A national purchasing body equips railway depots, bus works and technical colleges by framework tender. Their shops weld frames and panels up to two metres across, and can't find enough welders. They need a floor-standing six-axis industrial robot arm for arc welding. It carries its own wire and feeder and is driven from a separate cabinet.

The arm works two shifts indoors, among spatter and grinding dust, with a 250 A torch (60 % duty) on a 20 mm cable. That cable must not hang loose beside the forearm, where it catches on fixtures. Depot fitters do the service themselves: they must be able to change a motor and set the axes to zero with simple gauges.

Tenders are judged on price and upkeep together, so this is a middle-priced product. The maker is a machine builder with its own machining and sheet-metal shop. It can't grind gear teeth.

| Need | Target or limit |
|---|---|
| Volume | 300 a year |
| Payload | 6 kg, centred up to 150 mm ahead of the tool face and 100 mm off its axis |
| Reach, base axis to wrist centre | 2080 mm |
| Speed, axes 1 to 6 | at least 150, 120, 230, 260, 260, 380°/s |
| Base swing; tool turn | at least 300°; 360° |
| Repeatability | ±0.1 mm |
| Carried on the arm | 300 mm wire spool of 20 kg; feeder of up to 15 kg |
| Mass with welding equipment, without wire | at most 300 kg (depot hoists) |
| Existing beds | four M16 on 320 × 276 mm; two 12 mm pins at (176, −105) and (−176, 105) mm from the centre |
| Supply | 220 V |
| Axis positions | kept for 2 years without power, and through routine service |
| Safety | ISO 10218-1 |

The designer's answer:

**1. Full stretch is the governing load**

The worst case is the arm level and straight. I take these estimated masses and distances from the shoulder axis:

- lower arm: 37 kg at 0.35 m
- elbow with a light feeder: 40 kg at 0.87 m
- forearm: 22 kg at 1.56 m
- wrist: 5 kg at 1.97 m
- payload: 6 kg at 2.19 m

Together they make 105 kg·m, or about 1030 N·m. The same sum about the elbow gives about 345 N·m. At the wrist, 59 N on a 0.29 m lever plus the wrist's own weight gives about 20 N·m.

**2. Splitting the reach**

The shoulder stands 170 mm ahead of the base axis. The lower arm is 780 mm long, and the forearm axis runs 225 mm above the elbow and 1107 mm forward. The reach is 170 + 780 + √(1107² + 225²) = 2080 mm. A forearm in line with the elbow axis would have to share its space with the elbow drive. The 225 mm rise leaves the forearm's centre free.

**3. The torch cable goes through the forearm**

A cable strapped outside is cheaper, but it catches on fixtures. I run it along the J4 axis instead, through a 50 mm sleeve, the forearm tube and a 36 mm liner in the wrist. This forces large-bore strain wave reducers on J4 and J6.

The tube is 138 mm outside and 120 mm inside. Strength doesn't set that size: about 200 N·m on it gives 2 MPa. The cable's slack does. It lies in an S whose crests are 48 mm off centre, and half the cable adds 10 mm, against a 60 mm radius.

**4. Turning the base round its cables**

A motor on the base axis would block the cables. J1 therefore has a hollow cycloidal reducer, and its motor stands 125 mm to one side. The cables rise through a 54 mm bore and take the swing as twist between two clips.

We can't grind gear teeth, so the gear pair (33 and 92 teeth, module 2) sits before the reducer. Its 0.1 mm backlash at 92 mm radius, divided by 36.75, is 0.06 mm at full reach. After the reducer it would count in full.

**5. Shoulder and elbow: motors on their axes**

A linkage from the shoulder would take the J3 motor off the elbow, but it adds bearings and restricts the swing. I put each motor on its own axis, with the reducer's input gear on its shaft.

Twelve M12 screws hold the lower arm to the J2 reducer by friction: 50 kN × 0.15 × (9 × 0.070 + 3 × 0.044 m) = 5.7 kN·m, against a peak of 2.7 kN·m.

**6. Wrist motors set back**

A J6 motor on the wrist would load J5 and make the wrist bulky. Both wrist motors lie in the carrier, with their shafts 225 and 325 mm from the J5 axis, and drive by belt. The J6 drive passes through the hollow J5 reducer on a shaft and turns the corner by bought, lapped mitre gears. The price is that J6 turns when J5 moves, which the controller corrects by turning the J6 motor along with J5.

The wrist hangs on one cheek. A fork would be stiffer, but it adds a second cheek and bearing, and shuts in the cable from both sides.

| Axis | Static need, N·m | Reducer rating | Motor × ratio, before losses | Speed, °/s | Motor, rpm |
|---|---|---|---|---|---|
| J1 | – | 980 | 850 | 172 | 2940 |
| J2 | 1030 | 1078 | 1665 | 135 | 2500 |
| J3 | 345 | 412 | 504 | 259 | 4530 |
| J4 | about 25 | 76 | 127 | 294 | 4900 |
| J5 | 20 | 34 | 51 | 294 | 3920 |
| J6 | 6 | 22 | 32 | 427 | 3560 |

J2 is the tight one. A 15 kg feeder adds about 64 N·m at full stretch and takes it to 1094 N·m, just over the reducer's rating.

**7. Wire, feeder and welding voltage**

The spool hangs on the turret, so J2 never lifts it. Its weight bends the 6 mm strut: 200 N × 155 mm over 62 × 6 mm at the screw holes gives about 83 MPa. The feeder sits on a 6 mm steel shelf behind the elbow, where 150 N × 121 mm over 56 × 6 mm gives 54 MPa.

An acetal sheet and nylon bushes insulate the feeder, and a phenolic laminate mount insulates the torch.

**8. Stopping, and remembering position**

Every motor has a spring-applied brake. J1 to J4 have mechanical stops. On J1 a dog meets an S355 blade that bends and is then replaced: 20 × 22² / 4 × 345 MPa (S355 over 16 mm thick) / 50 mm = 17 kN.

An 8.5 Ah cell feeds the encoders, and is changed from outside the base panel. At an estimated 320 µA it lasts three years. A 0.47 F capacitor on the battery board, whose components are not drawn, holds the counts while it falls from 3.4 to 2.8 V, for about 15 minutes during the change.

**9. Cable loops at shoulder and elbow**

The supply cables cross J2 and J3 in sleeved outside loops, because those reducers are solid. The shoulder loop is 1160 mm long and leaves the turret by a gland angled 30° down. I estimate its tightest bend at 126 mm, or 3.7 sleeve diameters. It rubs on the J2 motor when the arm leans back, so the sleeve is a wearing part. That stays open: the loop needs a guide or a rub guard at the motor, which the model doesn't have yet.

**Making 300 a year**

- **Links:** sand castings. Die-casting tools wouldn't pay at this volume, and weldments of these shapes need many fixtures. Patterns have 1.2° draft, and machined faces carry 3 mm of stock.
- **Casting materials:** A356 for the links that move. Plain cast iron for the base, whose weight no axis carries. Ductile iron for the turntable, whose dog takes the stop's blow.
- **Turntable and turret:** two castings, because the J1 motor seat can't be bored under the turret's roof.
- **Brackets and lids:** laser-cut sheet, bent where needed.
- **J1 gears:** 16MnCr5, hobbed and case-hardened, with ground seats and unground flanks.
- **Shafts, driven pulleys and tool flange:** turned.
- **Bought:** motors, reducers, motor pulleys, belts, bearings, seals, mitre gears, feeder and torch.

**Assembly and service**

1. Build the J1 reducer, turntable, turret and J1 motor as one unit, and set it on the base.
2. Fit the J2 drive, then the lower arm.
3. Build the elbow with its J3 and J4 drives, and screw it to the arm.
4. Add the forearm flange and tube, then the finished wrist.
5. Pull in the cables, fill with grease, close the remaining covers, and add spool holder, feeder and torch.

The J1 motor comes out through a hatch, which a bent hood closes. The J2 and J3 motors take their brakes with them, and the arm would drop, so it must first hang in slings from the depot's hoist. Before release the slinging must be written into the service manual and tried with each of these motors off. The J4 to J6 motors hold the forearm's roll and the wrist in the same way, so these must be propped first, which the manual must say too. Belts are tightened by sliding the motor plates 2 mm either way in slots. J1 to J5 are set to zero with gauge pins, and J6 with a blade in two notches.

**Check against the brief**

- **Payload:** missed at full stretch with a 15 kg feeder, where J2 needs 1094 N·m against a rated 1078. Before release J2 must get the next larger reducer, which costs a wider drum and arm foot, more mass and a higher price; J2's speed and the total mass must then be worked out again. The model still has the present, smaller reducer, with the narrower drum and arm foot. With the light feeder I estimate 1030 N·m, too close to 1078 to show that it passes: the arm's parts must be weighed and the sum redone, then tested. The controller also eases J2's starts and stops at long reach, to keep the J1 bearing within 2450 N·m.
- **Reach:** met, 2080 mm.
- **Speeds:** met by motor speed, as tabled, each at least 12% above its limit, but J2's is to be worked out again for its larger reducer; acceleration under load to be tested.
- **Swing and tool turn:** met, 350° against 300° and 440° against 360°.
- **Repeatability:** to be tested. J1's gears alone can take 0.06 mm.
- **Spool and feeder:** to be load-tested as whole brackets.
- **Mass:** estimated at 245 kg; a sum over the pieces gives about 262 kg. Either is under 300 kg, but with the light feeder and the present J2 reducer; to be worked out again with the heavier ones, and weighed.
- **Bed:** met, with four 18 mm holes for M16 on 320 × 276 mm, and two 12 mm pin holes at (176, −105) and (−176, 105) mm.
- **Supply:** the motors are for 220 V; to be checked with the cabinet.
- **Torch cable:** met along the forearm. It runs open for 146 mm between feeder and elbow and for 264 mm at the wrist, and beyond 90° down it bends tightly at the bell mouth, so it is a wearing part. Before release this bend must be worked out against the cable maker's least radius, and J5's downward travel cut or the mouth widened to suit.
- **Welding current:** the torch is rated 250 A at 60 % and the socket 400 A; heating of the leads to be tested.
- **Axis positions:** to be tested against the encoders' real draw.
- **Service by fitters:** provided for, except at the J2 and J3 motors until the slinging of the arm is proven; to be tried on the first arm.
- **ISO 10218-1:** to be assessed with the cabinet.
- **Two-shift life among dust and spatter:** to be tested.
- **Price, and shop hours at 300 a year:** not costed; both must be worked out before a tender.

design.py (build123d, millimetres) builds the pieces and their assembly, and ends with product, the parts list, where each made piece names the folder of its shop programs. Its other words: bodies: what moves as one, the first standing still; joins: how the copies of a body hold; joints: a tree, each at 0 in the pose drawn; stops: copies that meet at the end of a range; couples: gears, screws, belts and cables; cables: drawn only; order: each copy with the way it comes from, and how far; show: about six seconds of the product at work; stands: false if it is held, hung or bolted down; mounted: what a wall, door or bench holds; carries: the load of its use; yearly: how many are made in a year; spec: the ratings, loads, sizes and flows of such a product; drives: what moves each axis; tools: tool points with their payload. Part 1 of 6:

FILE: design.py
"""Six-axis arc-welding arm, 6 kg at 2080 mm. x is the robot's right, y is forward, z is up."""
import math
from collections import namedtuple
from functools import cache

from build123d import *


# ---------------------------------------------------------------- axes
J2_Y, J2_Z = 170, 550
ARM_LENGTH = 780  # J2 to J3
RISE = 225  # J3 to the forearm axis
FOREARM = 1107  # from above J3 to the wrist centre
AT_J1 = Location()
AT_J2 = Pos(0, J2_Y, J2_Z)
AT_J3 = AT_J2 * Pos(0, 0, ARM_LENGTH)
AT_J4 = AT_J3 * Pos(0, 0, RISE)
AT_J5 = AT_J4 * Pos(0, FOREARM, 0)
J2_STOPS, J3_STOPS, J4_STOP = (-146, 106), (-87, 172), 153  # where the buffers land, just beyond the ranges

# ---------------------------------------------------------------- shop practice
DRAFT = 1.2  # degrees, on all patterns
STOCK = 3  # on cast faces that are machined
LEAD_IN = 0.6  # chamfer on seats and spigots
SLIP, PLAY = 0.04, 0.15  # taken off a spigot that centres, and off a loose one
GRIP, TUBE_GRIP = 0.02, 0.06  # interference of dowels, and of thin tubes
PITCH = {3: 0.5, 4: 0.7, 5: 0.8, 6: 1, 8: 1.25, 10: 1.5, 12: 1.75}
CLEARANCE = {3: 3.4, 4: 4.5, 5: 5.5, 6: 6.6, 8: 9, 10: 11, 12: 13.5}
COUNTERBORE = {3: 6.5, 4: 8, 5: 10, 6: 11, 8: 15, 10: 18, 12: 20}
HEAD = {3: 5.5, 4: 7, 5: 8.5, 6: 10, 8: 13, 10: 16, 12: 18}  # ISO 4762
HEX_KEY = {3: 2.5, 4: 3, 5: 4, 6: 5, 8: 6, 10: 8, 12: 10}
LOCK_WASHER = {4: (4.3, 7, 0.5), 5: (5.3, 9, 0.6), 6: (6.4, 10, 0.7), 8: (8.4, 13, 0.8)}  # serrated and conical, as pressed flat
DIAMOND_LAND = 0.2  # of a diamond pin's diameter
COVER_SHEET, BRACKET_SHEET, PLATE = 3, 4, 6
ZERO_PIN, THIN_ZERO_PIN, ZERO_BLADE, ZERO_NOTCH = 6, 4, 2.5, 2  # gauges that set each axis to zero
WAYS = {"+X": (1, 0, 0), "-X": (-1, 0, 0), "+Y": (0, 1, 0), "-Y": (0, -1, 0), "+Z": (0, 0, 1), "-Z": (0, 0, -1)}


def polar(r, angle, centre=(0, 0)):
    return centre[0] + r * math.cos(math.radians(angle)), centre[1] + r * math.sin(math.radians(angle))


def ring(pcd, count, start=0, centre=(0, 0)):
    return [polar(pcd / 2, start + 360 * k / count, centre) for k in range(count)]


def grid(us, vs):
    return [(u, v) for u in us for v in vs]


def slanted(angle, points, centre=(0, 0)):
    """Points (along, across, ...) of a frame that is turned by angle about centre."""
    return [(*polar(across_it, angle + 90, polar(along_it, angle, centre)), *rest) for along_it, across_it, *rest in points]


def oblong(u0, u1, v0, v1, r=0):
    return [(u0, v0, r), (u1, v0, r), (u1, v1, r), (u0, v1, r)]


def point(way, at, u=0, v=0):
    """The point at that height on the axis of way; u and v are the other two coordinates in the order x, y, z."""
    return {"X": (at, u, v), "Y": (u, at, v), "Z": (u, v, at)}[way[1]]


def facing(way, at, u=0, v=0, turn=0):
    """A frame there whose z looks along way, and whose x lies at the angle turn from u toward v."""
    return Plane(point(way, at, u, v), point(way, 0, *polar(1, turn)), WAYS[way]).location


# ---------------------------------------------------------------- bought units
Servo = namedtuple("Servo", "frame flange pilot pilot_h pcd screw shaft shaft_l key key_l stator brake encoder")
FRAME_130 = dict(frame=130, flange=12, pilot=110, pilot_h=5, pcd=145, screw=8, shaft=22, shaft_l=50, key=6, key_l=32)
FRAME_60 = dict(frame=60, flange=7, pilot=50, pilot_h=3, pcd=70, screw=5, shaft=14, shaft_l=30, key=5, key_l=20)
J1_SERVO = Servo(**FRAME_130, stator=116, brake=34, encoder=24)
J2_SERVO = Servo(**FRAME_130, stator=168, brake=40, encoder=42)
J3_SERVO = Servo(**FRAME_130, stator=152, brake=40, encoder=42)
J4_SERVO = Servo(**FRAME_60, stator=80, brake=32, encoder=14)
WRIST_SERVO = Servo(**FRAME_60, stator=64, brake=32, encoder=14)
SERVO_COLLAR_H = 8  # shoulder on the shaft of frame 130
SERVO_CAP = 84
SERVO_PLUG = (30, 40, 44, 26)  # frame 130: height, width, length, and how far behind the stator's end it sits
REAR_PLUG = (26, 30, 12)  # frame 60
KEYWAY = {4: 1.8, 5: 2.3, 6: 2.8}  # depth in the hub, DIN 6885

# Cycloidal reducers, measured from the face that the case seats on toward the output.
Cycloid = namedtuple("Cycloid", "od flange pcd screw pilot pilot_l nose nose_l output output_l ratio")
J1_CYCLOID = Cycloid(250, 30, 233, 10, 199, 16, 199, 50, 176, 56, 36.75)
J2_CYCLOID = Cycloid(244, 25, 226, 10, 182, 25, 196, 53, 170, 62, 111)
J3_CYCLOID = Cycloid(190, 22, 175, 8, 148, 14, 158, 44, 136, 52, 105)
CASE_SCREWS = 12
J1_INPUT, J1_INPUT_BORE, J1_INPUT_PCD, J1_INPUT_L = 90, 68, 80, 32
INPUT_SLEEVE, INPUT_STEM, INPUT_SHORT = 40, 24, 8  # input gears of J2 and J3; they end so far short of the output
O_CORD, O_GROOVE, O_DEPTH = 3, 4.2, 2.4

# Hollow strain wave units, measured from the flange's input side toward the output.
Wave = namedtuple("Wave", "od flange pcd screw body depth out_z out_d out_pcd out_n out_m bore shaft in_d in_pcd in_m ratio")
J4_WAVE = Wave(147, 11, 132, 5, 115, 32.5, 25, 102, 93, 8, 5, 56, 64, 72, 64, 4, 50)
J5_WAVE = Wave(95, 8, 84, 3, 74, 25.5, 19, 62, 46, 8, 4, 21, 26, 34, 27.5, 3, 80)
J6_WAVE = Wave(93, 7, 86, 3, 78, 28.5, 20, 70, 62, 6, 3, 41, 46, 54, 0, 0, 50)
WAVE_INPUT, WAVE_SPIGOT = 7, 3  # how far the input stands out; depth of the recesses that centre on input and output

# Belts and pulleys: HTD 5M, 9 wide.
BELT_PITCH, BELT_W, BELT_LAND, BELT_BACK = 5, 9, 0.57, 1.1
BELT_TOOTH = [(-1.9, 0), (-1.5, 0.35), (-1.25, 1.4), (-0.5, 2), (0.5, 2), (1.25, 1.4), (1.5, 0.35), (1.9, 0)]
GROOVE_DEPTH, GROOVE_R, GROOVE_TIP, GROOVE_HALF = 2.16, 1.56, 0.48, 2.06  # the HTD 5M groove: depth, radii of floor and tips, and half the span of the tips
PULLEY_TEETH, J4_PULLEY_TEETH = 30, 60
PULLEY_FACE, PULLEY_RIM, PULLEY_RIM_D, PULLEY_HUB, PULLEY_HUB_L = 11, 1.5, 52, 28, 8
J4_BELT, J5_BELT, J6_BELT = 450, 600, 800
J4_CENTRES = 109.9
J5_CENTRES, J6_CENTRES = [(length - PULLEY_TEETH * BELT_PITCH) / 2 for length in (J5_BELT, J6_BELT)]
J4_MOTOR_ANGLE, WRIST_MOTOR_ANGLE = 215, 164
J4_MOTOR_AT, J5_MOTOR_AT, J6_MOTOR_AT = polar(J4_CENTRES, J4_MOTOR_ANGLE), polar(J5_CENTRES, WRIST_MOTOR_ANGLE), polar(J6_CENTRES, WRIST_MOTOR_ANGLE)
TENSION = 2  # travel of a motor plate each way

# Cable fittings: split glands with a two-screw flange, rubber-lined P-clips and ring terminals
HARNESS_HOLE, HARNESS_BORE = 44, 35
GLAND_FLANGE, GLAND_T, GLAND_SCREWS, GLAND_COLLAR, GLAND_H = 52, 5, (-29, 29), 46, 21
HARNESS_BEND, HARNESS_SLEEVE = 41, 34
GLAND_ANGLE = 30  # the turret's gland points down by so much
HARNESS_CLIP, ELBOW_CLIP, WRIST_CLIP = 45, 26, 18
CLIP_BAND, CLIP_W, CLIP_FOOT, CLIP_ARM = 3, 15, 2, 10
TAG_HOLE, TAG_W, TAG_T, TAG_REACH, TAG_TUBE = 5.3, 9.5, 1.7, 18.25, (5.5, 3.8, 8)

# ---------------------------------------------------------------- base
FOOT_X, FOOT_Y, FOOT_R, FOOT_H = 190, 170, 32, 34
RAIL_X, RAIL_Y, RAIL_H = 196, 122, 24  # rails along the foot
FLOOR_PINS, FLOOR_PIN_D = [(176, -105), (-176, 105)], 12  # H7, for the pins that locate the robot on its bed
BASE_RIB, J1_ZERO = oblong(-195, 195, -11, 11, 5), (-185, 0)
ANCHORS, ANCHOR_D, ANCHOR_SEAT = grid((-160, 160), (-138, 138)), 18, 36  # for M16 floor bolts
BASE_D, BASE_H, BASE_WALL = 382, 174, 9
DECK_UNDER, DECK_TOP, DECK_BOSS = 64, 80, 196
J1_SEAT = 140  # where the reducer's case meets the turntable
J1_OUTPUT = J1_SEAT - J1_CYCLOID.output_l
DECK_SEAT, DECK_PILOT = 62, 4
DECK_RING, MOTOR_RING = 116, 104  # bores of the O-rings under the carrier and under the J1 motor
OUTLET_ANGLE, OUTLET_Z, OUTLET_R, OUTLET_M, OUTLET_RIB = 150, 72, (52, 189), 14, 26  # J1's grease leaves from under the reducer
SLEEVE_GROOVE = 3.6  # for the O-ring round the sleeve
DRAINS, DRAIN_D = ring(304, 6), 7  # let water out of the well, and hold the casting on the mill
DUCT_X, DUCT_Y, DUCT_H = 115, -242, 146
DUCT_NOTCH = [(-290, -40), (-176, -40), (-176, 38), (-158, 38), (-158, 56), (-290, 56)]
DUCT_NECK = 72
DUCT_WINDOW = oblong(-60, 60, 14, 112, 14)
# J1 stop: a dog on the turntable meets a ductile blade, which gives way at 17 kN, takes up the 800 J of an overrun at full speed and is then changed
BLADE = [(-36, 38, 6), (36, 38, 6), (36, 104, 6), (11, 104, 6), (4, 175, 2), (-4, 175, 2), (-11, 104, 6), (-36, 104, 6)]
BLADE_Y, BLADE_T, BLADE_SCREWS, BLADE_PAD = 197, 20, grid((-22, 22), (52, 90)), 40
DOG, DOG_Y = [(-7, 154), (7, 154), (17, 214), (-17, 214)], (-222, -194)
BOX_DEPTH, BOX_FLOOR = 92, 8
BOX_OUTLINE = [(-116, 10, 4), (116, 10, 4), (116, 166, 3), (110, 170, 3), (110, 202, 4), (-110, 202, 4), (-110, 170, 3), (-116, 166, 3)]
BOX_ROOM = [(-94, 17, 4), (94, 17, 4), (94, 32, 6), (108, 32, 4), (108, 156, 4), (90, 156, 6), (90, 195, 4), (-90, 195, 4), (-90, 156, 6), (-108, 156, 4), (-108, 32, 4), (-94, 32, 6)]
BOX_BACK = DUCT_Y - BOX_DEPTH
CONNECTORS = [(-80, 92), (-22, 92)]  # power, signals
CONNECTOR_W, CONNECTOR_H, CONNECTOR_DEEP, CONNECTOR_CUT, CONNECTOR_HOLES = 44, 114, 46, (35, 86), grid((-16, 16), (-51.5, 51.5))
CONNECTOR_BACK = 18
POWER_PINS, SIGNAL_PINS = grid(range(-9, 10, 6), range(-27, 28, 6)), grid(range(-10, 11, 4), range(-33, 34, 6))
CELL_AT, CELL_D, CELL_L, HOLDER_M, HOLDER_L, HOLDER_CAP_M = (62, 166), 26.2, 50, 36, 58, 30  # size C
WELD_SOCKET, GAS_INLET, EARTH_STUD = (72, 108), (36, 48), (76, 48)
WELD_SOCKET_M, GAS_INLET_M, PANEL_NUT_H, EARTH_NUT_H = 24, 14, 6, 4.7
PANEL_Y = BOX_BACK - BRACKET_SHEET
PANEL_SCREWS, BOX_SCREWS = grid((-103, 103), (21,)) + grid((-100, 100), (190,)), grid((-96, 96), (72, 132))
BASE_CLIP_AT = (HARNESS_CLIP / 2 + CLIP_ARM, -86)
BOARD_W, BOARD_H, BOARD_T, BOARD_Z, BOARD_HOLES, STANDOFF = 110, 56, 1.6, 158, grid((-50, 50), (-23, 23)), 8
BOARD_INLET = (10, 18)
BOARD_Y, BOARD_PLUGS = DUCT_Y - BOX_FLOOR - STANDOFF, [(-35 + 14 * k, -19) for k in range(6)]
SLEEVE_D, SLEEVE_BORE, SLEEVE_FLANGE, SLEEVE_T, SLEEVE_PCD, SLEEVE_TOP = 60, 54, 90, 6, 76, 226

# ---------------------------------------------------------------- turntable
# The turret is two castings, screwed together at the rim, so that the J1 motor seat can be bored
TABLE_D, TABLE_FLAT, TABLE_SKIRT, TABLE_UNDER, TABLE_TOP, TABLE_HUB = 444, -202, 178, 196, 208, 258
GEAR_MODULE, GEAR_TEETH, PINION_TEETH = 2, 92, 33
BACKLASH = 0.05  # off the teeth of each gear; the 0.1 of J1's mesh is 0.06 at full reach
J1_MOTOR_AT, J1_MOTOR_Z = (-75, 100), 226
J1_MOTOR_ANGLE = math.degrees(math.atan2(J1_MOTOR_AT[1], J1_MOTOR_AT[0]))
GEAR_Z, GEAR_W, GEAR_BORE = 170, 18, 64
PINION_Z, PINION_W, PINION_HUB, PINION_POCKET, PINION_FLOOR, PINION_SET_Z = 169, 20, 42, 78, 166, 204
J1_SEAL = (SLEEVE_D, 80, 8)
TABLE_CLIP_AT = (120, -10)
INLET_Z, INLET_RIB = 190, oblong(150, 200, -12, 12)  # J1 is greased from the rim, through the pinion's pocket
TABLE_SCREWS = [polar(155, a) for a in (*range(-165, 90, 30), 172)] + [polar(178, a) for a in (42, 64, 88)]  # the outer three hold the neck down
TABLE_DOWELS, DOWEL_D, DOWEL_L = [polar(155, 30), polar(155, -150)], 10, 30  # a round dowel and a diamond pin

# ---------------------------------------------------------------- turret; sides are (y, z), plans (x, y)
TURRET_WALL, TURRET_FLOOR = 10, 20
TURRET_UNDER = TABLE_TOP - 2 * STOCK
COLLAR_TOP, COLLAR_END, COLLAR_BACK = 228, 125, -188
LOWER_PLAN = [(120, -164), (120, 150), (60, 186, 30), (0, 188), (-162, 185, 34), (-167, -100, 50), (-138, -150, 30), (0, -172)]
LOWER_TOP = 324
UPPER_PLAN = [(26, -177, 20), (26, 0), (-164, 0), (-168, -102, 50), (-140, -156, 30), (0, -179)]
UPPER_SIDE_PLAN = [(0, -168), (68, -166, 30), (68, 20), (0, 20)]
UPPER_TOP = 376
HUMP_SIDE = [(-90, 300), (100, 300), (100, TURRET_UNDER), (187, TURRET_UNDER), (187, 419, 14), (8, 419, 10), (-46, 372, 4), (-90, 372)]
HUMP_X = (-158, 68)
NECK_SIDE = [(70, TURRET_UNDER), (186, TURRET_UNDER), (222, 300, 60), (292, 486), (170, 520), (150, 425), (108, 320)]
NECK_X = 86
NECK_ROOM = [(150, 228), (180, 228, 6), (208, 300), (215, 330), (215, 381), (240, 389, 8), (262, 445, 3), (232, 420), (170, 404), (150, 404)]
DRUM_D, DRUM_X, DRUM_LAND_Z = 282, (6, 110), 458
DRUM_RIBS, DRUM_RIB_SIDE = ((8, 20), (56, 68)), [(62, 410), (120, 410), (120, 470), (62, 470)]
SIDE_BOX = [(-169, TURRET_UNDER), (222, TURRET_UNDER), (222, 288, 22), (132, 335, 20), (-32, 336, 20), (-169, 311, 10)]
SIDE_X = 212
SIDE_WINDOW = [(-146, 228, 12), (200, 228, 12), (200, 273, 12), (125, 312, 20), (-28, 312, 20), (-146, 292, 12)]
SIDE_PLATE = [(-163, 210, 4), (218, 210, 4), (218, 285, 5), (131, 328, 10), (-36, 328, 10), (-163, 306, 5)]
SIDE_SCREWS, SIDE_CAP_SCREW = [(-153, 219), (-153, 298), (-40, 320), (135, 317), (208, 279), (208, 219)], (34, 219)
COLLAR_HOLE = (-105, 218)
LUG_SIDE, LUG_X = oblong(-15, 80, 327, 355, 7), 266
LUG_KEEP = (-14, 79, 329)
LUG_ROOM, LUG_ROOM_END = oblong(-4, 70, 300, 342, 6), 198
TAB_OUTLINE, TAB_HOLE, TAB_HOLE_D, TAB_SCREWS = oblong(-6, 72, 333, 396, 6), (34, 371), 32, [(10, 341), (56, 341)]
EYES, EYE_TURNS = [(-135, -112, 371), (214, 33, 349)], (30, 0)
EYE_BOSS, EYE_BOSS_Z = [(-166, -50), (-166, -154), (-82, -154)], 348
ROOF = Pos(0, *SIDE_BOX[5][:2]) * Rot(math.degrees(math.atan2(SIDE_BOX[4][1] - SIDE_BOX[5][1], SIDE_BOX[4][0] - SIDE_BOX[5][0])), 0, 0) * Rot(0, DRAFT, 0)
ANVIL_AT, ANVIL_D, ANVIL_H, ANVIL_M = (139, 25), 32, 27, 12  # on the roof of the side box
SPOT_D = 34
SPOOL_PAD, SPOOL_PAD_X, SPOOL_PAD_BOSS = oblong(0, 104, 312, 410, 24), -175, 18
TERMINAL_Y, TERMINAL_DEPTH, TERMINAL_OUTLINE, TERMINAL_WALL = -162, 64, oblong(124, 208, 214, 296, 5), 5
TERMINAL_SCREWS, TERMINAL_PORT, TERMINAL_PORT_D = grid((133, 199), (225, 285)), (166, 256), 40
LUG_PLATE, LUG_PLATE_AT, LUG_PLATE_SCREWS = (44, 70, 5), (-195, 255), (-20, 20)
OVAL = [(0, 0, 49), (0, -129, 41)]
OVAL_TOP, OVAL_WALL, OVAL_RING, OVAL_SEAT = 443, 4, 78, 373
OVAL_RIM = [(-190, 350), (-190, UPPER_TOP + 0.5), (-43, UPPER_TOP + 0.5), (6, 420.5), (60, 420.5), (60, 350)]
OVAL_EARS, OVAL_EAR_H = [(-53, -128), (-56, -78)], 9
OVAL_PORT = [(0, -25, 33), (0, -126, 32)]
TURRET_EXIT, TURRET_EXIT_Y, TURRET_EXIT_LAND = (40, 348), 228, oblong(-38, 38, -30, 30, 12)
# The J1 motor is changed through the front and top of the hump, which a bent hood closes
HOOD_X, HOOD_Y, HOOD_Z, HOOD_BEND = (-158, -2), (16, 182), (209, 414), 6
HATCH_X, HATCH_Y, HATCH_Z, HATCH_R = (-144, -6), 31, 224, 20
# Two piers carry the drum down to the floor, and a beam ties its roof to the hump behind the hatch
NECK_ROOM_X, PIER = (16, 66), oblong(140, 190, 228, 420)
BULKHEAD = [(112, 228), (190, 228), (190, 420), (60, 420), (60, 404), (112, 370, 30)]
TIE_BEAM, TIE_X = [(8, 420), (8, 402), (26, 378, 3), (36, 378, 3), (44, 395, 8), (170, 395), (170, 420)], -50
HOOD_FRONT_SCREWS, HOOD_TOP_SCREWS = [(-14, 216), *grid((-151,), (216, 304, 392))], [(-151, 160), (-151, 24), (-70, 24)]
MOTOR_EXIT, MOTOR_EXIT_M, MOTOR_EXIT_BORE = (-26, 386), 25, 17
SHAFT_SEAL = (INPUT_SLEEVE, 62, 7)
J2_SEAT, J2_CAVITY = 75, 38
DRUM_POCKET, DRUM_POCKET_X, DRUM_POCKET_LOW = (198, 252), 44, -72  # open to the motor's side, clear of the grease
J2_GREASE = [polar(80, 0), polar(80, 90)]
GREASE_M, GREASE_L, GREASE_WAY, FINE_PITCH = 12, 10, 8, 1.5

# ---------------------------------------------------------------- lower arm, from J2; profiles are (x, z)
ARM_PARTING, ARM_BELLY, ARM_EDGE = 112, 98, 15
ARM_PLAN = [(0, 0, 112), (0, ARM_LENGTH, 88)]
ARM_PROFILE = [(60, -140), (138, -140), (217, 85, 300), (206, 650, 160), (134, 768, 110), (124, 900), (60, 900)]
ARM_BELLY_PLAN = [(-105, 170, 40), (105, 170, 40), (89, 740, 20), (-89, 740, 20)]
ARM_FOOT_D, ARM_FOOT_X = 286, 136
ARM_HEAD_D, ARM_HEAD_X = 212, 88
ARM_LUG, ARM_LUG_X = oblong(-109, -50, ARM_LENGTH - 26, ARM_LENGTH + 40, 8), 124
LOW_RECESS, LOW_FLOOR, LOW_STEP = [(0, 0, 87), (48, 126, 24), (-48, 126, 24)], 160, 170
HIGH_RECESS, HIGH_FLOOR = [(0, ARM_LENGTH, 68), (-46, 618, 22), (46, 618, 22)], 113
HIGH_RING, HIGH_RING_X, HIGH_RIB, HIGH_RIB_T = (132, 150), 135, [(112, 660), (134, 706), (134, 710), (112, 710)], 8
ARM_CAP, CAP_BOSS, CAP_BOSS_H, CAP_BOSS_FLOOR = 128, 32, 8, 2  # the cap lies over the J3 screws; its centre boss is a cup washer
# The hollow ends in a wall short of each recess, so that the beam is a closed box.
ARM_ROOM_PLAN, ARM_ROOM_X = [(-95, 112, 25), (95, 112, 25), (81, 584, 25), (-81, 584, 25)], 111
ARM_ROOM = [(126, 100), (158, 100), (158, 163, 12), (204, 163, 8), (196, 600), (ARM_ROOM_X, 600), (ARM_ROOM_X, 240, 30), (126, 190, 30)]
ARM_DRAINS = grid((-58, 58), (139,)) + grid((-40, 40), (671,))  # the lower two drain the hollow, and hold the casting on the mill
RECESS_DRAIN = (0, 608)
ARM_PORTS, ARM_EARTH = [(0, 290), (0, 500)], (50, 440)
ARM_TAPER = math.degrees(math.asin((ARM_PLAN[0][2] - ARM_PLAN[1][2]) / ARM_LENGTH))
ARM_BACK = AT_J2 * Rot(-ARM_TAPER, 0, 0) * Pos(ARM_PARTING, -ARM_PLAN[0][2], 0) * Rot(0, 0, DRAFT)
ARM_BUFFER, ARM_LIFT, LIFT_M, LIFT_BOSS = (27, 368), (30, 494), 24, 40  # on the back of the beam
BUFFER_D, BUFFER_H, BUFFER_M = 46, 12, 8
# The turret's buffer stands on a wedge that lies square to the beam's front at the forward stop
WEDGE, WEDGE_X, WEDGE_ANGLE, WEDGE_BUFFER = oblong(121, 166, 152, 214, 5), 178, J2_STOPS[0] + ARM_TAPER, (150, 183)
WEDGE_FACE = AT_J2 * Rot(WEDGE_ANGLE, 0, 0) * Pos(0, WEDGE[0][0], 0) * Rot(0, 0, DRAFT)
# J3 stops on a bar on the beam's inner side: the chin's buffer meets its front, and the belt cover's rim the buffer on its rear
BAR_X, BAR_Z, BAR_HALF, BAR_FRONT, BAR_REAR, BAR_BUFFER_X = 53, 583, 17, 51, -49, 76
BAR_BACK = AT_J2 * Pos(ARM_PARTING, BAR_REAR, BAR_Z) * Rot(J3_STOPS[1] - 180, 0, 0) * Rot(0, 0, -DRAFT)
J2_LOZENGES = [[polar(r, g + a) for r, a in ((70, -21.5), (70, 0), (70, 21.5), (44, 0))] for g in (90, 210, 330)]
J2_GROUPS, LOZENGE_FLOOR, LOZENGE_R, ARM_WASHER = sum(J2_LOZENGES, []), 149, 13, (13, 24, 2.5)
J2_ZERO, J3_ZERO = polar(131, -74), polar(100.5, 180)
J3_GROUPS = [polar(50, g + a) for g in (90, 210, 330) for a in (-24, 0, 24)]
J2_OUTPUT = J2_SEAT + J2_CYCLOID.output_l

# ---------------------------------------------------------------- elbow, from J3
J3_DRUM_D, J3_DRUM_X, J3_SEAT, J3_CAVITY = 213, (-4, 86), 40, 23
J3_OUTPUT = J3_SEAT + J3_CYCLOID.output_l
FEEDER_PAD, FEEDER_PAD_X, FEEDER_PAD_Z = oblong(-118, 38, 84, 124, 5), (-43, 39), 120
FEEDER_PAD_HOLES = (-32, 26)
SHOULDER_SIDE = oblong(-85, 100, 58, 109, 5)
ELBOW_LUG, ELBOW_LUG_X = oblong(-124, -92, -36, 0, 4), 39
ELBOW_NECK = [(60, -60), (104, -32, 20), (156, 14, 40), (176, 70), (176, 170), (88, 170), (88, 100)]
ELBOW_NECK_X, ELBOW_ROOM_X = (-24, 52), (-15, 43)
CHIN_SIDE, CHIN_X, CHIN_Z = oblong(172, 252, 58, 150, 6), (-30, 84), 62
ELBOW_EXIT, ELBOW_CLIP_AT, ELBOW_EARTH = (8, 214), (196, 92), (180, 130)
CHIN_BUFFER, CHIN_PASSAGE = (67, 200), (68, 78)  # under the chin (x, y), and a spare way through it (x, z)
J3_GREASE, J3_GREASE_X, J3_GREASE_R, J3_WEEP = (161, 290), 8, 66, (157, 75)  # ports in the drum's rim, and a hole that shows a leaking seal
CHIN_PLUG_Y, CHIN_PLUG_L = 250, 10  # the passage is drilled from the front and plugged there
FITTING_Y, FITTING_D, FITTING_L, FITTING_M = 173, 30, 22, 20
ELBOW_ROOM = [(150, 170), (150, 112, 10), (116, 90, 10), (116, 40, 10), (150, 40, 10), (168, 74, 6), (240, 74, 8), (240, 170)]
HOUSING_D, HOUSING_Y, HOUSING_BOTTOM = 178, (80, 265), -122
LOBE = [(0, -51), (J4_CENTRES + 48, -51, 30), (J4_CENTRES + 48, 51, 30), (0, 51)]
LOBE_END = 252
MOTOR_POCKET, MOTOR_POCKET_END = oblong(J4_CENTRES - 38, J4_CENTRES + 34, -33, 33, 8), 240
TOP_PAD, TOP_RIDGE = (oblong(198, 242, 290, 326, 8), -30, 32), (oblong(128, 178, 280, 317, 8), -24, 52)
CHAMBER_D, CHAMBER_Y = 150, (146, 237)
J4_FLANGE_Y = 116
J4_SEAT, J4_OUTPUT, J4_INPUT = J4_FLANGE_Y + J4_WAVE.flange, J4_FLANGE_Y + J4_WAVE.out_z, J4_FLANGE_Y - J4_WAVE.depth - WAVE_INPUT
J4_BEARING, J4_BEARING_Y, J4_SEAL = (80, 100, 10, 88), 243, (80, 100, 10)
J4_JOURNAL, J4_COLLAR = J4_BEARING[0] + 0.01, (84, 2)  # k5; the outer ring floats in its H7 bore
JUNCTION = [(101, 284, 6), (101, 140, 12), (171, 95, 14), (261, 95, 50), (261, 284, 6)]
JUNCTION_X, JUNCTION_H, JUNCTION_WALL = 85, 57, 5
JUNCTION_WINDOW = [(150, 268, 10), (150, 135, 10), (180, 116, 10), (237, 116, 25), (237, 268, 10)]
JUNCTION_SCREWS = [(111, 274), (250, 274), (111, 147), (176, 106)]
SOCKET_AT, SOCKET_W, SOCKET_L, SOCKET_EARS, SOCKET_FOOT, SOCKET_H, PLUG_H = (131, 211), 29, 72, (-43, 43), 4, 18, 27  # the wrist's harness plugs in under the cover
BELT_COVER_H, BELT_COVER_WALL = 37, 5
BELT_COVER_Y = HOUSING_Y[0] - BELT_COVER_H
BELT_COVER_CORNER = [(0, 0), (85, -10), (85, 72, 10), (10, 88)]
BELT_COVER_SCREWS = [polar(81.5, a) for a in (-5, 85, 145, 290)] + [polar(J4_CENTRES + 41, J4_MOTOR_ANGLE)]
J4_SLEEVE_D, J4_SLEEVE_BORE, J4_SLEEVE_FLANGE, J4_SLEEVE_T, J4_SLEEVE_PCD, J4_SLEEVE_END = 54, 50, 82, 5, 69, 160
J4_PLATE, J4_PLATE_SCREWS = oblong(-31, 31, -45, 45, 10), [(-14, -39), (-14, 39), (14, 39)]
J4_BELT_Y = 65
J4_SHAFT_FLANGE, J4_SHAFT_T, J4_SHAFT_BODY, J4_SHAFT_PCD, J4_WAIST_Y = 112, 8, 70, 68, 226
J4_WINDOW, GROMMET_T = (170, 222, 32), 2
SHAFT_CLIP_X, SHAFT_CLIP_Y, SHAFT_FLAT = 34, 188, (158, 198)
# J4 stop: a dowel in the forearm flange, with a buffer stretched over it, runs in a groove in the housing's front, and keeps the wrist's cables from winding up
STOP_R, STOP_ANGLE, STOP_D, STOP_L, STOP_STRETCH, STOP_GROOVE, STOP_DEPTH = 65, 270, 16, 12, 0.2, 18, 9

# ---------------------------------------------------------------- forearm, from above J3; flanges are (x, z)
EAR = [(-82, -80, 14), (82, -80, 12), (82, 112, 12), (-6, 112, 12), (-14, 80, 12), (-82, 80, 14)]
EAR_SCREWS = [(-65, -64), (65, -64), (-65, 64), (65, 94)]
EAR_DOWEL, J4_ZERO = (-73, -30), (30, 76)
ADAPTER_Y, ADAPTER_T, ADAPTER_BORE = 269, 18, 52
TUBE_D, TUBE_BORE, TUBE_FLANGE, TUBE_PILOT, TUBE_SPIGOT = 138, 120, 16, 126, 4
SPIGOT_D = TUBE_PILOT - PLAY  # H7/d8
TUBE_Y = (ADAPTER_Y + ADAPTER_T, 708)
LAND_X, LAND_Z, LAND_CUTTER = 54, 55, 12  # milled seats of the flange screws

# ---------------------------------------------------------------- wrist carrier, from the wrist centre
CARRIER_Y, CARRIER_PARTING, CARRIER_BORE = TUBE_Y[1] - FOREARM, 70, 56
CHEEK = [(0, 0, 54), (-196, 120, 20), (-375, 130, 10), (-375, 34, 10), (-282, -16, -40)]
CHEEK_X, CHEEK_RIM = (62, 112), 11
CHEEK_BOSS_X, CHEEK_LUG = 55, oblong(-6, 46, -71, -30, 6)
MOTOR_BOX = [(-385, 140, 10), (-385, -38), (-272, -38, 38), (-260, 10, 6), (-158, 10, 12), (-158, 124, 12), (-192, 140, 20)]
MOTOR_BOX_X, CHIN_FACE_X = -53, 88
MOTOR_ROOM = [(-375, 130, 8), (-375, -28, 8), (-281, -28, 28), (-269, 20, 8), (-168, 20, 8), (-168, 117, 8), (-194, 130, 12)]
MOTOR_ROOM_X, MOTOR_FLOOR = (-44, 78), 92
WRIST_WINDOW = oblong(-33, 33, -31.5, 31.5, 5)
WEB_POCKET, WEB_X = [(-72, 22, 22), (-140, 42, 24)], 72
LEFT_WINDOW, LEFT_LID, LEFT_SCREWS = oblong(-350, -196, 40, 118, 12), oblong(-368, -180, 24, 132, 10), grid((-359, -189), (33, 123))
CABLE_EXIT, CABLE_BUSH, CABLE_BUSH_Y = (0, -8), (24, 36, 40), -304
# The cable bush lies in a cored boss, and a set screw from below stands in its groove
BUSH_BOSS_D, BUSH_CORE, BUSH_GROOVE_D, BUSH_GROOVE_W, BUSH_SET_Y, BUSH_SET_M, BUSH_SET_L = 52, 30, 32, 5.5, -296, 5, 12
WRIST_CLIP_AT, WRIST_CLIP_X, WRIST_CLIP_BOSS, WRIST_EARTH = (-341, -14), -38, 18, (-335, 46)
SMALL_LID, SMALL_SCREWS = [(-376, -29, 3), (-308, -29, 6), (-292, 9, 3), (-376, 9, 3)], [(-369, -22), (-369, 2), (-313, -22), (-303, 2)]
SMALL_PORT, SMALL_PORT_D = (-341, -9), 28
SIDE_COVER_H, SIDE_COVER_EDGE, SIDE_COVER_RIM, SIDE_COVER_WALL, SCALLOP = 23, 8, 14, 4, 12
SIDE_COVER_SCREWS = [(-377, 132), (-377, 32), (-186, 132), (-72, 83.5), (-236, 17), (-104, -20), polar(48.5, 20)]
WRIST_PLATE = [(-48, -8, 6), (-31, -31, 6), (31, -31, 6), (49, -25, 4), (49, 25, 4), (31, 31, 6), (-31, 31, 6), (-48, 8, 6)]
WRIST_PLATE_SCREWS = [(-39.5, 0), (39.5, -18), (39.5, 18)]
J5_SEAT, J5_BELT_X, J6_BELT_X = 69.5, 107, 122
J5_OUTPUT, J5_INPUT = J5_SEAT - J5_WAVE.out_z, J5_SEAT + J5_WAVE.depth + WAVE_INPUT

# ---------------------------------------------------------------- wrist, from its centre
BARREL_D, BARREL_Y, HUB_D, HUB_X = 108, (10, 121), 108, (18, 50)
SEAT_D, SEAT_X, SEAT_PCD, SEAT_NOSE, SEAT_NOSE_X, SEAT_RING = 96, 38, 84, 36, 34.5, 66
BODY_SCREWS, BODY_SCREW_X = [polar(SEAT_PCD / 2, a) for a in (66, 140, -140, -66)], 26
BODY_SEATS, BODY_SEAT_D, BODY_SEAT_X = [spot for spot in BODY_SCREWS if spot[0] > 0], 14, -30  # where two of these pass the barrel, their counterbores start on a flat
BODY_LUG, BODY_LUG_X, J5_ZERO, WRIST_GREASE = oblong(10, 30, -70, 0), 34, (20, -62), (38, 0)
MITRE_MODULE, MITRE_TEETH, MITRE_FACE, MITRE_BACK, MITRE_FLOOR = 1.5, 40, 8, 33.5, 22.5
PINION_ROOM, WHEEL_ROOM, WHEEL_HUB, WHEEL_BORE, WHEEL_SET, WHEEL_FLAT = 64, 66, 64, 42, (0, 90), 0.5
SHIM, PINION_SHIM, WHEEL_SHIM = 0.5, (12, 17), (42, 52)  # each is picked to set the mesh
DRIVE_D, DRIVE_BODY, DRIVE_X, DRIVE_SEAL = 12, 14, (27.5, 123.5), (14, 22, 4)
DRIVE_SEAT, DRIVE_END, INNER_SEAT = 12.01, 11.98, 27.98  # k5 under the bearings, g6 under the hubs, N7 round the 6001
INNER_BEARING, OUTER_BEARING, OUTER_BEARING_X = (12, 28, 8, 17.1), (12, 21, 5, 14.9), 96  # 6001 and 6801
CIRCLIP = (28, 29.4, 1.2, 1.3)  # DIN 472
DRIVE_KEY, DRIVE_KEY_L, DRIVE_KEYS_X, KEY_FLOOR = 4, 8, (32.5, 118), 3.5
END_WASHER, WASHERS_X, J6_HUB_X = (4.3, 16, 1.2), (27, 124), 113
J6_SEAT, J6_SEAL = 81.5, (80, 100, 10)
J6_SCREWS, J6_SCREWS_START, TAP_ROOM, TAP_ROOM_PCD = 8, 22.5, 14, 85  # the bore is scalloped beside each screw, for the chuck of drill and tap
J6_OUTPUT, J6_INPUT = J6_SEAT + J6_WAVE.out_z, J6_SEAT - J6_WAVE.depth - WAVE_INPUT
WHEEL_END = J6_INPUT + WAVE_INPUT - 0.5
# The torch cable and its end fittings pass a fixed tube, which they enter by a bell mouth
LINER_D, LINER_BORE, LINER_Y, LINER_SEAL = 40, 36, (12, 112), (40, 52, 7)
GUIDE_D, GUIDE_BORE, GUIDE_H, GUIDE_SIDE, GUIDE_SCREWS = 76, 35, 10, 16.5, [polar(32, 150), polar(32, 210)]
FLANGE_Y, FLANGE_PILOT, FLANGE_RECESS, FLANGE_PILOT_H, FLANGE_FLOOR, FLANGE_PCD = 125, 55, 45, 4, 119, 62  # pilots 55 h7 and 45 H7
FLANGE_BORE, FLANGE_SEAT, FLANGE_PIN_R, FLANGE_PIN_ANGLE = 42, 110, 33.5, 15  # a dowel of 6 stands in the flange
MOUNT_D, MOUNT_L, MOUNT_BORE, MOUNT_PCD, MOUNT_GRIP = 96, 54, 38, 78, 12
MOUNT_SLOT, MOUNT_SLOT_DEPTH, MOUNT_PIN = 6 + SLIP, 9, polar((MOUNT_D + MOUNT_BORE) / 4, 60)
SENSOR_Y = FLANGE_Y + MOUNT_L
SENSOR_BORE, SENSOR_SPIGOT, SENSOR_SPIGOT_END, SENSOR_SET = 32, 60, 34, (0, 120, 240)
SENSOR_PIN, SENSOR_PIN_D, SENSOR_PIN_L = (23, 0), 6, 8  # clocks the torch
SENSOR = [(94, 0), (94, 14), (68, 14), (68, 22), (82, 24), (82, 52)]
SENSOR_NOSE = [(80, 52), (80, 76), (66, 86), (38, 86), (38, 126), (30, 134)]
NECK_D, NECK_BEND, NECK_ANGLE, NECK_R, NECK_TAIL, NOZZLE_D, NOZZLE_L = 22, 228, 27, 70, 30, 26, 30

# ---------------------------------------------------------------- wire feeder, from J3; spool holder
SHELF = [(20, -332, 6), (20, -176, 6), (-6, -152, 10), (-6, 30, 6), (-62, 30, 6), (-62, -332, 6)]
SHELF_SCREWS, FEEDER_SCREWS = grid((-24,), (-104, -66, 14)), grid((-14, 8), (-288, -190))
SHELF_TOP, INSULATOR_T, INSULATOR = FEEDER_PAD_Z + PLATE, 3, oblong(-24, 20, -304, -176, 4)
FEEDER_Z, BUSH = SHELF_TOP + INSULATOR_T, (6.2, 8, 13, 2)  # insulating bush: bore, shank, collar and its height
FEEDER_CASE, FEEDER_X = oblong(-302, -156, FEEDER_Z, 217, 3), (-22, 18)
FEEDER_ROLLS, FEEDER_KNOBS, KNOB_Z = [(-260, 244), (-194, 244)], (-299, -150), (258, 306)
FEEDER_OUTLET, FEEDER_TERMINALS, FEEDER_MOTOR = -108, -134, (-226, 176)
FEEDER_LID_SCREWS = grid((-276, -162), (185,))
SPOOL_AT, SPOOL_X, SPOOL_ANGLE = (-46, 485), -259, -53
GUARD_D, GUARD_DEPTH, GUARD_LOW, GUARD_CUT, GUARD_T = 342, 118, 56, (86, 190), 3
SPOOL_SCREWS = ring(64, 4, 45)
SPOOL_ARM = [(-20, 420, 12), (34, 486, 12), (-26, 548, 20), (-205, 660, 14), (-402, 682, 24), (-440, 636, 10), (-420, 616, 8), (-280, 600, 14), (-126, 482, 20)]
SPOOL_ARM_HOLES = [(-382, 656, 10), (-426, 634, 6), (-330, 662, 6)]
BRACKET_BACK, BRACKET_END, BRACKET_HALF, BRACKET_H, BRACKET_LOW, BRACKET_BEND = 52, 56, 68, 62, 26, 5
STRUT_HALF, STRUT_L, STRUT_BEND, STRUT_BOLTS, STRUT_SCREWS = 40, 132, 8, grid((-22, 22), (38,)), grid((128, 168), (-22, 22))
STRUT_Z, GUARD_Z = SPOOL_PAD_X - SPOOL_X, -BRACKET_SHEET - GUARD_T
GUARD_SEAM = 0.3  # degrees left open in the band


# ================================================================ sketches and features
def across(x):
    return Plane.YZ.offset(x)


def along(y):
    """Sketches are (x, z); the plane looks backward."""
    return Plane.XZ.offset(-y)


def level(z):
    return Plane.XY.offset(z)


def wrapped(circles, inset=0):
    """The outline of a band laid anticlockwise round circles (u, v, r); it passes inside those of negative r."""
    spans = []
    for (u0, v0, r0), (u1, v1, r1) in zip(circles, circles[1:] + circles[:1]):
        out = math.degrees(math.atan2(v1 - v0, u1 - u0) - math.acos((r0 - r1) / math.hypot(u1 - u0, v1 - v0)))
        spans.append((out, polar(r0 - inset, out, (u0, v0)), polar(r1 - inset, out, (u1, v1))))
    edges = []
    for (u, v, r), (before, _, start), (after, end, on) in zip(circles, spans[-1:] + spans, spans):
        if math.dist(start, end) > 1e-6:
            middle = before + ((after - before) % 360 if r > 0 else -((before - after) % 360)) / 2
            edges.append(Edge.make_three_point_arc(start, polar(r - inset, middle, (u, v)), end))
        edges.append(Edge.make_line(end, on))
    return Face(Wire(edges))


def outline(corners, inset=0):
    """A face through corners (u, v) or (u, v, radius), set in all round by inset."""
    if sum(a[0] * b[1] - b[0] * a[1] for a, b in zip(corners, corners[1:] + corners[:1])) < 0:
        corners = corners[::-1]
    circles = []
    for a, b, c in zip(corners[-1:] + corners, corners, corners[1:] + corners[:1]):
        into, out = math.atan2(b[1] - a[1], b[0] - a[0]), math.atan2(c[1] - b[1], c[0] - b[0])
        turn = (out - into + math.pi) % math.tau - math.pi
        r = b[2] if len(b) > 2 else 0
        r = math.copysign(max(r - math.copysign(1, turn) * inset, 0), turn) if r else 0
        circles.append((*polar((r + inset) / math.cos(turn / 2), math.degrees(into + turn / 2) + 90, b), r))
    return wrapped(circles)


def disc(d, u=0, v=0):
    return Face(Wire.make_circle(d / 2, Plane((u, v, 0))))


def horseshoe(centre, middle, half, start, end):
    """A curved slot with round ends, so far to each side of the radius middle, anticlockwise from the angle start to end."""
    rims = [Edge.make_three_point_arc(*[polar(middle + side * half, angle, centre) for angle in (start, (start + end) / 2, end)]) for side in (-1, 1)]
    ends = [Edge.make_three_point_arc(*[polar(half, angle + turn * k, polar(middle, angle, centre)) for k in range(3)]) for angle, turn in ((start, -90), (end, 90))]
    return Face(Wire(rims + ends))


def prism(axis, face, start, end, mode=Mode.ADD):
    """Extrudes a sketch along X, Y or Z from start to end."""
    plane = {"X": across, "Y": along, "Z": level}[axis](start)
    extrude(plane * face, end - start, dir=WAYS["+" + axis], mode=mode)


def drawn(axis, face, parting, *ends, edge=0):
    """A pattern's body: the sketch lies on the parting and tapers by the draft toward each end, whose rim is rounded by edge."""
    halves = []
    for end in ends:
        way, plane = WAYS[("+" if end > parting else "-") + axis], {"X": across, "Y": along, "Z": level}[axis](parting)
        half = Solid.extrude(plane * face, Vector(way) * abs(end - parting))
        walls = [f for f in half.faces() if abs(f.normal_at().dot(Vector(way))) < 0.5]
        half = half.draft(walls, Plane(plane.origin, z_dir=way), DRAFT)
        halves.append(half.fillet(edge, half.faces().sort_by(Axis((0, 0, 0), way))[-1].edges()) if edge else half)
    return halves[0].fuse(*halves[1:]) if halves[1:] else halves[0]


def slab(axis, face, start, end, edge=0):
    """A straight body along the axis, its far rim rounded by edge."""
    plane = {"X": across, "Y": along, "Z": level}[axis](start)
    way = Vector(WAYS["+" + axis]) * (end - start)
    body = Solid.extrude(plane * face, way)
    return body.fillet(edge, body.faces().sort_by(Axis((0, 0, 0), way))[-1].edges()) if edge else body


def broken(profile):
    """A turning profile of (diameter, height) or (diameter, height, chamfer) as plain (radius, height) points."""
    points = [(p[0] / 2, p[1]) for p in profile]
    out = []
    for a, b, c, given in zip(points[-1:] + points, points, points[1:] + points[:1], profile):
        cut = given[2] if len(given) > 2 else 0
        out += [tuple(q + (p - q) * cut / math.dist(b, n) for p, q in zip(n, b)) for n in (a, c)] if cut else [b]
    return [p for p, q in zip(out, out[1:] + out[:1]) if math.dist(p, q) > 1e-6]


def turned(profile, at=Location(), mode=Mode.ADD):
    """Revolves a turning profile about the z of the frame at."""
    revolve(at * (Plane.XZ * outline(broken(profile))), Axis(at.position, Plane(at).z_dir), mode=mode)


# A stepped bore: from the side way, about (u, v), down from top through steps of (diameter, floor, lead-in).
Bore = namedtuple("Bore", "way u v top steps")


def bored(*bores):
    for way, u, v, top, steps in bores:
        sign = WAYS[way][0] + WAYS[way][1] + WAYS[way][2]
        profile, mouth = [(0, sign * top + 6)], sign * top
        for k, (d, floor, lead) in enumerate(steps):
            profile += [(d + 2 * lead, mouth + 6)] * (k == 0) + [(d + 2 * lead, mouth), (d, mouth - lead)] * bool(lead) + [(d, mouth)] * bool(k and not lead) + [(d, sign * floor)]
            mouth = sign * floor
        turned(profile + [(0, mouth)], facing(way, 0, u, v), Mode.SUBTRACT)


# A milled face: it looks along way and lies at that height; all within the region is taken off, so far above it.
Flat = namedtuple("Flat", "way at region above", defaults=(STOCK + 9,))


def faced(*flats):
    for way, at, region, above in flats:
        prism(way[1], region, at, at + above * (1 if way[0] == "+" else -1), Mode.SUBTRACT)


def keyway(bore, key, start, end):
    prism("Z", outline(oblong(0, bore / 2 + KEYWAY[key], -key / 2, key / 2)), start, end, Mode.SUBTRACT)


def pulley_d(teeth):
    return teeth * BELT_PITCH / math.pi - 2 * BELT_LAND

def belt_groove(teeth):
    """One groove, on x: a round floor, and flanks that flare into the radii of the tips."""
    rim = pulley_d(teeth) / 2
    tip, (edge, half) = math.sqrt((rim - GROOVE_TIP) ** 2 - GROOVE_HALF ** 2), polar(rim + 0.1, 180 / teeth - 0.1)
    return wrapped([(rim - GROOVE_DEPTH + GROOVE_R, 0, GROOVE_R), (tip, -GROOVE_HALF, -GROOVE_TIP), (edge, -half, 0), (rim + 2, 0, 0), (edge, half, 0), (tip, GROOVE_HALF, -GROOVE_TIP)])


def belt_grooves(teeth, start, end):
    add([slab("Z", Rot(0, 0, 360 * k / teeth) * belt_groove(teeth), start, end) for k in range(teeth)], mode=Mode.SUBTRACT)


def tooth_gaps(teeth, start, end):
    """Involute teeth of 20 degrees, one of them on x."""
    pitch = GEAR_MODULE * teeth / 2
    base, tip, root = pitch * math.cos(math.radians(20)), pitch + GEAR_MODULE, pitch - 1.25 * GEAR_MODULE
    involute = lambda r: math.tan(math.acos(base / r)) - math.acos(base / r)
    half = lambda r: math.degrees((math.pi * GEAR_MODULE / 2 - BACKLASH) / (2 * pitch) + involute(pitch) - involute(r))
    low = pitch - 0.9 * GEAR_MODULE
    flank = [(r, half(r)) for r in (low, pitch, tip + 0.1)]
    foot = half(low) + math.degrees(0.18 * GEAR_MODULE / root)
    edges = []
    for k in range(teeth):
        a = 360 * k / teeth
        rise, fall = [polar(r, a - h) for r, h in flank], [polar(r, a + h) for r, h in flank[::-1]]
        edges += [Edge.make_line(polar(root, a - foot), rise[0]), Edge.make_three_point_arc(*rise), Edge.make_line(rise[-1], fall[0]), Edge.make_three_point_arc(*fall),
                  Edge.make_line(fall[-1], polar(root, a + foot)), Edge.make_line(polar(root, a + foot), polar(root, a + 360 / teeth - foot))]
    prism("Z", disc(3 * tip) - Face(Wire(edges)), start, end, Mode.SUBTRACT)


# ================================================================ where the pieces lie
AT_SPOOL = facing("+X", SPOOL_X, *SPOOL_AT, SPOOL_ANGLE)
ON_J4, ON_J5, ON_J6 = AT_J4 * facing("+Y", 0, turn=J4_MOTOR_ANGLE), AT_J5 * facing("+X", 0, turn=WRIST_MOTOR_ANGLE), AT_J5 * facing("+Y", 0)
MOTORS = {"J1": facing("-Z", J1_MOTOR_Z, *J1_MOTOR_AT, -90),
          "J2": AT_J2 * facing("+X", DRUM_X[0], turn=-90),
          "J3": AT_J3 * facing("+X", J3_DRUM_X[0]),
          "J4": AT_J4 * facing("-Y", HOUSING_Y[0], *J4_MOTOR_AT, J4_MOTOR_ANGLE),
          "J5": AT_J5 * facing("+X", MOTOR_FLOOR, *J5_MOTOR_AT, WRIST_MOTOR_ANGLE),
          "J6": AT_J5 * facing("+X", MOTOR_FLOOR, *J6_MOTOR_AT, WRIST_MOTOR_ANGLE)}
REDUCERS = {"J1": facing("-Z", J1_SEAT), "J2": AT_J2 * facing("+X", J2_SEAT, turn=-90), "J3": AT_J3 * facing("+X", J3_SEAT),
            "J4": AT_J4 * facing("+Y", J4_FLANGE_Y), "J5": AT_J5 * facing("-X", J5_SEAT), "J6": AT_J5 * facing("+Y", J6_SEAT)}
MOTOR_PULLEYS = [MOTORS["J4"] * Pos(0, 0, HOUSING_Y[0] - J4_BELT_Y), MOTORS["J5"] * Pos(0, 0, J5_BELT_X - MOTOR_FLOOR), MOTORS["J6"] * Pos(0, 0, J6_BELT_X - MOTOR_FLOOR) * Rot(180, 0, 0)]
AT = {**dict.fromkeys(("Base", "Connector box", "Turntable", "Turret", "J1 sleeve", "Terminal box", "Oval cover", "Motor hood"), AT_J1),
      **dict.fromkeys(("Spool strut", "Spool bracket"), AT_SPOOL),
      **dict.fromkeys(("Elbow housing", "Junction cover", "Wire feeder", "Wrist socket"), AT_J3),
      **dict.fromkeys(("Belt cover", "Forearm flange", "Forearm tube"), AT_J4),
      **dict.fromkeys(("Wrist carrier", "Side cover", "Wrist body", "Cable guide"), AT_J5),
      **dict.fromkeys(("J4 sleeve", "J4 pulley"), ON_J4),
      **dict.fromkeys(("J5 pulley", "J6 pulley", "Pulley spacer", "Drive shaft"), ON_J5),
      **dict.fromkeys(("Tool flange", "Liner", "Torch mount"), ON_J6),
      **{f"{joint} motor stator": MOTORS[joint] for joint in ("J1", "J2", "J3", "J4")},
      **{f"{joint} motor rotor": MOTORS[joint] for joint in ("J2", "J3")},
      **{f"{joint} reducer {part}": at for joint, at in REDUCERS.items() for part in ("case", "output", "input")},
      "Connector panel": facing("-Y", BOX_BACK),
      "Panel connector": facing("-Y", PANEL_Y, *CONNECTORS[0]),
      "Signal connector": facing("-Y", PANEL_Y, *CONNECTORS[1]),
      "Stop blade": facing("-Y", BLADE_Y + BLADE_T),
      "Battery board": facing("-Y", BOARD_Y, 0, BOARD_Z),
      "Centre gear": facing("+Z", 0, turn=J1_MOTOR_ANGLE),
      "Pinion": facing("+Z", 0, *J1_MOTOR_AT, J1_MOTOR_ANGLE),
      "Side plate": facing("+X", SIDE_X),
      "Cable tab": facing("+X", LUG_X),
      "Earth terminal": facing("+X", TERMINAL_OUTLINE[1][0], *LUG_PLATE_AT),
      "Spool arm": facing("+X", SPOOL_X - BRACKET_SHEET),
      "Guard disc": AT_SPOOL * Pos(0, 0, GUARD_Z),
      "Guard band": facing("+X", SPOOL_X + GUARD_Z, *SPOOL_AT, sum(GUARD_CUT) / 2),
      "Spool hub": AT_SPOOL * facing("-Z", GUARD_Z),
      "Lower arm": AT_J2,
      "Arm cap": AT_J3 * facing("+X", HIGH_FLOOR),
      "Feeder shelf": AT_J3 * Pos(0, 0, FEEDER_PAD_Z),
      "Feeder insulator": AT_J3 * Pos(0, 0, SHELF_TOP),
      "J4 motor plate": MOTORS["J4"],
      "J4 shaft": AT_J4 * facing("+Y", 0, turn=270),
      "Wrist motor stator": MOTORS["J5"],
      "Wrist motor plate": MOTORS["J5"],
      "Left lid": AT_J5 * facing("+X", MOTOR_BOX_X - COVER_SHEET),
      "Small lid": AT_J5 * facing("+X", CHIN_FACE_X),
      "Bearing seat": AT_J5 * facing("+X", 0),
      "Mitre pinion": ON_J5,
      "Mitre wheel": ON_J6,
      **dict.fromkeys(("Sensor flange", "Collision sensor"), ON_J6 * Pos(0, 0, SENSOR_Y))}
PAIRS = ("Wrist motor stator", "Wrist motor plate")

# ================================================================ screws
# The head comes from the side way and bears at seat, sunk so deep; the thread begins at face.
# All go in with medium threadlocker, which also seals the holes that open into grease.
Screws = namedtuple("Screws", "size length frame way seat face spots through into sunk head finish", defaults=(0, "ISO4762", "blackened steel"))
YELLOW, BLACK = "#ffcd0a paint", "#1c1c1c paint"
CAP, BUTTON = dict(finish=YELLOW), dict(head="ISO7380", finish=YELLOW)
WRIST_MOTORS_AT = (J5_MOTOR_AT, J6_MOTOR_AT)


def corners(servo, centre=(0, 0), turn=0):
    return ring(servo.pcd, 4, 45 + turn, centre)


def gland_screws(*ports):
    return [(u + step, v) for u, v in ports for step in GLAND_SCREWS]


def connector_screws(k, name):
    return Screws(4, 8, AT_J1, "-Y", PANEL_Y - 4, PANEL_Y, [(CONNECTORS[k][0] + u, CONNECTORS[k][1] + v) for u, v in CONNECTOR_HOLES], [name], "Connector panel")


def draw_bolt(joint, length, unit, motor_face):
    """It pulls the input gear against the collar of the motor's shaft."""
    return Screws(6, length, REDUCERS[joint], "+Z", unit.output_l - INPUT_SHORT - 6.5, motor_face + FRAME_130["shaft_l"], [(0, 0)], [f"{joint} reducer input"], f"{joint} motor rotor", 6.5)


SCREWS = {
    "Box screw": Screws(5, 20, AT_J1, "-Y", DUCT_Y - BOX_FLOOR, DUCT_Y, BOX_SCREWS, ["Connector box"], "Base"),
    "Panel screw": Screws(4, 12, AT_J1, "-Y", PANEL_Y, BOX_BACK, PANEL_SCREWS, ["Connector panel"], "Connector box", head="ISO7380"),
    "Connector screw": connector_screws(0, "Panel connector"),
    "Signal screw": connector_screws(1, "Signal connector"),
    "Blade screw": Screws(12, 40, AT_J1, "+Y", BLADE_Y + BLADE_T, BLADE_Y, BLADE_SCREWS, ["Stop blade"], "Base"),
    "Earth screw": Screws(5, 16, AT_J1, "-Y", PANEL_Y, BOX_BACK, [EARTH_STUD], ["Connector panel"], "Earth nut", finish="zinc steel"),
    "Board screw": Screws(3, 6, AT["Battery board"], "+Z", BOARD_T, 0, BOARD_HOLES, [], "Standoff"),
    "J1 case screw": Screws(10, 45, AT_J1, "-Z", J1_SEAT - J1_CYCLOID.flange, J1_SEAT, ring(J1_CYCLOID.pcd, CASE_SCREWS, J1_MOTOR_ANGLE + 15), ["J1 reducer case"], "Turntable"),
    "J1 carrier screw": Screws(12, 40, AT_J1, "-Z", DECK_SEAT, J1_OUTPUT, ring(142, 9, 10), ["Base"], "J1 reducer output"),
    "Centre gear screw": Screws(6, 20, AT["Centre gear"], "+Z", GEAR_Z + GEAR_W - 6.5, J1_SEAT + J1_INPUT_L, ring(J1_INPUT_PCD, 6), ["Centre gear"], "J1 reducer input", 6.5),
    "J1 motor screw": Screws(8, 25, AT_J1, "+Z", J1_MOTOR_Z + J1_SERVO.flange, J1_MOTOR_Z, corners(J1_SERVO, J1_MOTOR_AT), ["J1 motor stator"], "Turntable"),
    "J1 sleeve screw": Screws(5, 16, AT_J1, "-Z", DECK_SEAT - SLEEVE_T, DECK_SEAT, ring(SLEEVE_PCD, 4, 45), ["J1 sleeve"], "Base"),
    "Base clip screw": Screws(6, 12, AT_J1, "-Z", DECK_SEAT - CLIP_FOOT, DECK_SEAT, [BASE_CLIP_AT], [], "Base"),
    "Table clip screw": Screws(6, 12, AT_J1, "+Z", TABLE_TOP + CLIP_FOOT, TABLE_TOP, [TABLE_CLIP_AT], [], "Turntable"),
    "Turret screw": Screws(10, 30, AT_J1, "-Z", TABLE_UNDER + 2, TABLE_TOP, TABLE_SCREWS, ["Turntable"], "Turret", 2),
    "Hood front screw": Screws(4, 10, AT_J1, "+Y", HOOD_Y[1] + COVER_SHEET, HOOD_Y[1], HOOD_FRONT_SCREWS, ["Motor hood"], "Turret", **BUTTON),
    "Hood top screw": Screws(4, 10, AT_J1, "+Z", HOOD_Z[1] + COVER_SHEET, HOOD_Z[1], HOOD_TOP_SCREWS, ["Motor hood"], "Turret", **BUTTON),
    "Turret gland screw": Screws(5, 12, AT_J1, "+Y", TURRET_EXIT_Y + GLAND_T, TURRET_EXIT_Y, gland_screws(TURRET_EXIT), [], "Turret"),
    "Side plate screw": Screws(4, 12, AT_J1, "+X", SIDE_X + COVER_SHEET, SIDE_X, SIDE_SCREWS, ["Side plate"], "Turret", **BUTTON),
    "Side cap screw": Screws(6, 16, AT_J1, "+X", SIDE_X + COVER_SHEET, SIDE_X, [SIDE_CAP_SCREW], ["Side plate"], "Turret", **CAP),
    "Tab screw": Screws(6, 16, AT_J1, "+X", LUG_X + BRACKET_SHEET, LUG_X, TAB_SCREWS, ["Cable tab"], "Turret", head="ISO7380"),
    "Terminal box screw": Screws(4, 16, AT_J1, "-Y", TERMINAL_Y - 8, TERMINAL_Y, TERMINAL_SCREWS, ["Terminal box"], "Turret", TERMINAL_DEPTH - 8),
    "Terminal screw": Screws(4, 12, AT["Earth terminal"], "+Z", LUG_PLATE[2], 0, grid((0,), LUG_PLATE_SCREWS), ["Earth terminal"], "Terminal box", head="ISO7380"),
    "Oval cover screw": Screws(5, 20, AT_J1, "+Z", OVAL_SEAT + OVAL_EAR_H, OVAL_SEAT, OVAL_EARS, ["Oval cover"], "Turret", **BUTTON),
    "Strut screw": Screws(8, 20, AT_SPOOL, "-Z", STRUT_Z - PLATE, STRUT_Z, STRUT_SCREWS, ["Spool strut"], "Turret"),
    "Bracket bolt": Screws(8, 20, AT_SPOOL, "-X", BRACKET_END - BRACKET_SHEET, BRACKET_END + PLATE, STRUT_BOLTS, ["Spool bracket", "Spool strut"], "Bracket nut", head="ISO7380", finish="zinc steel"),
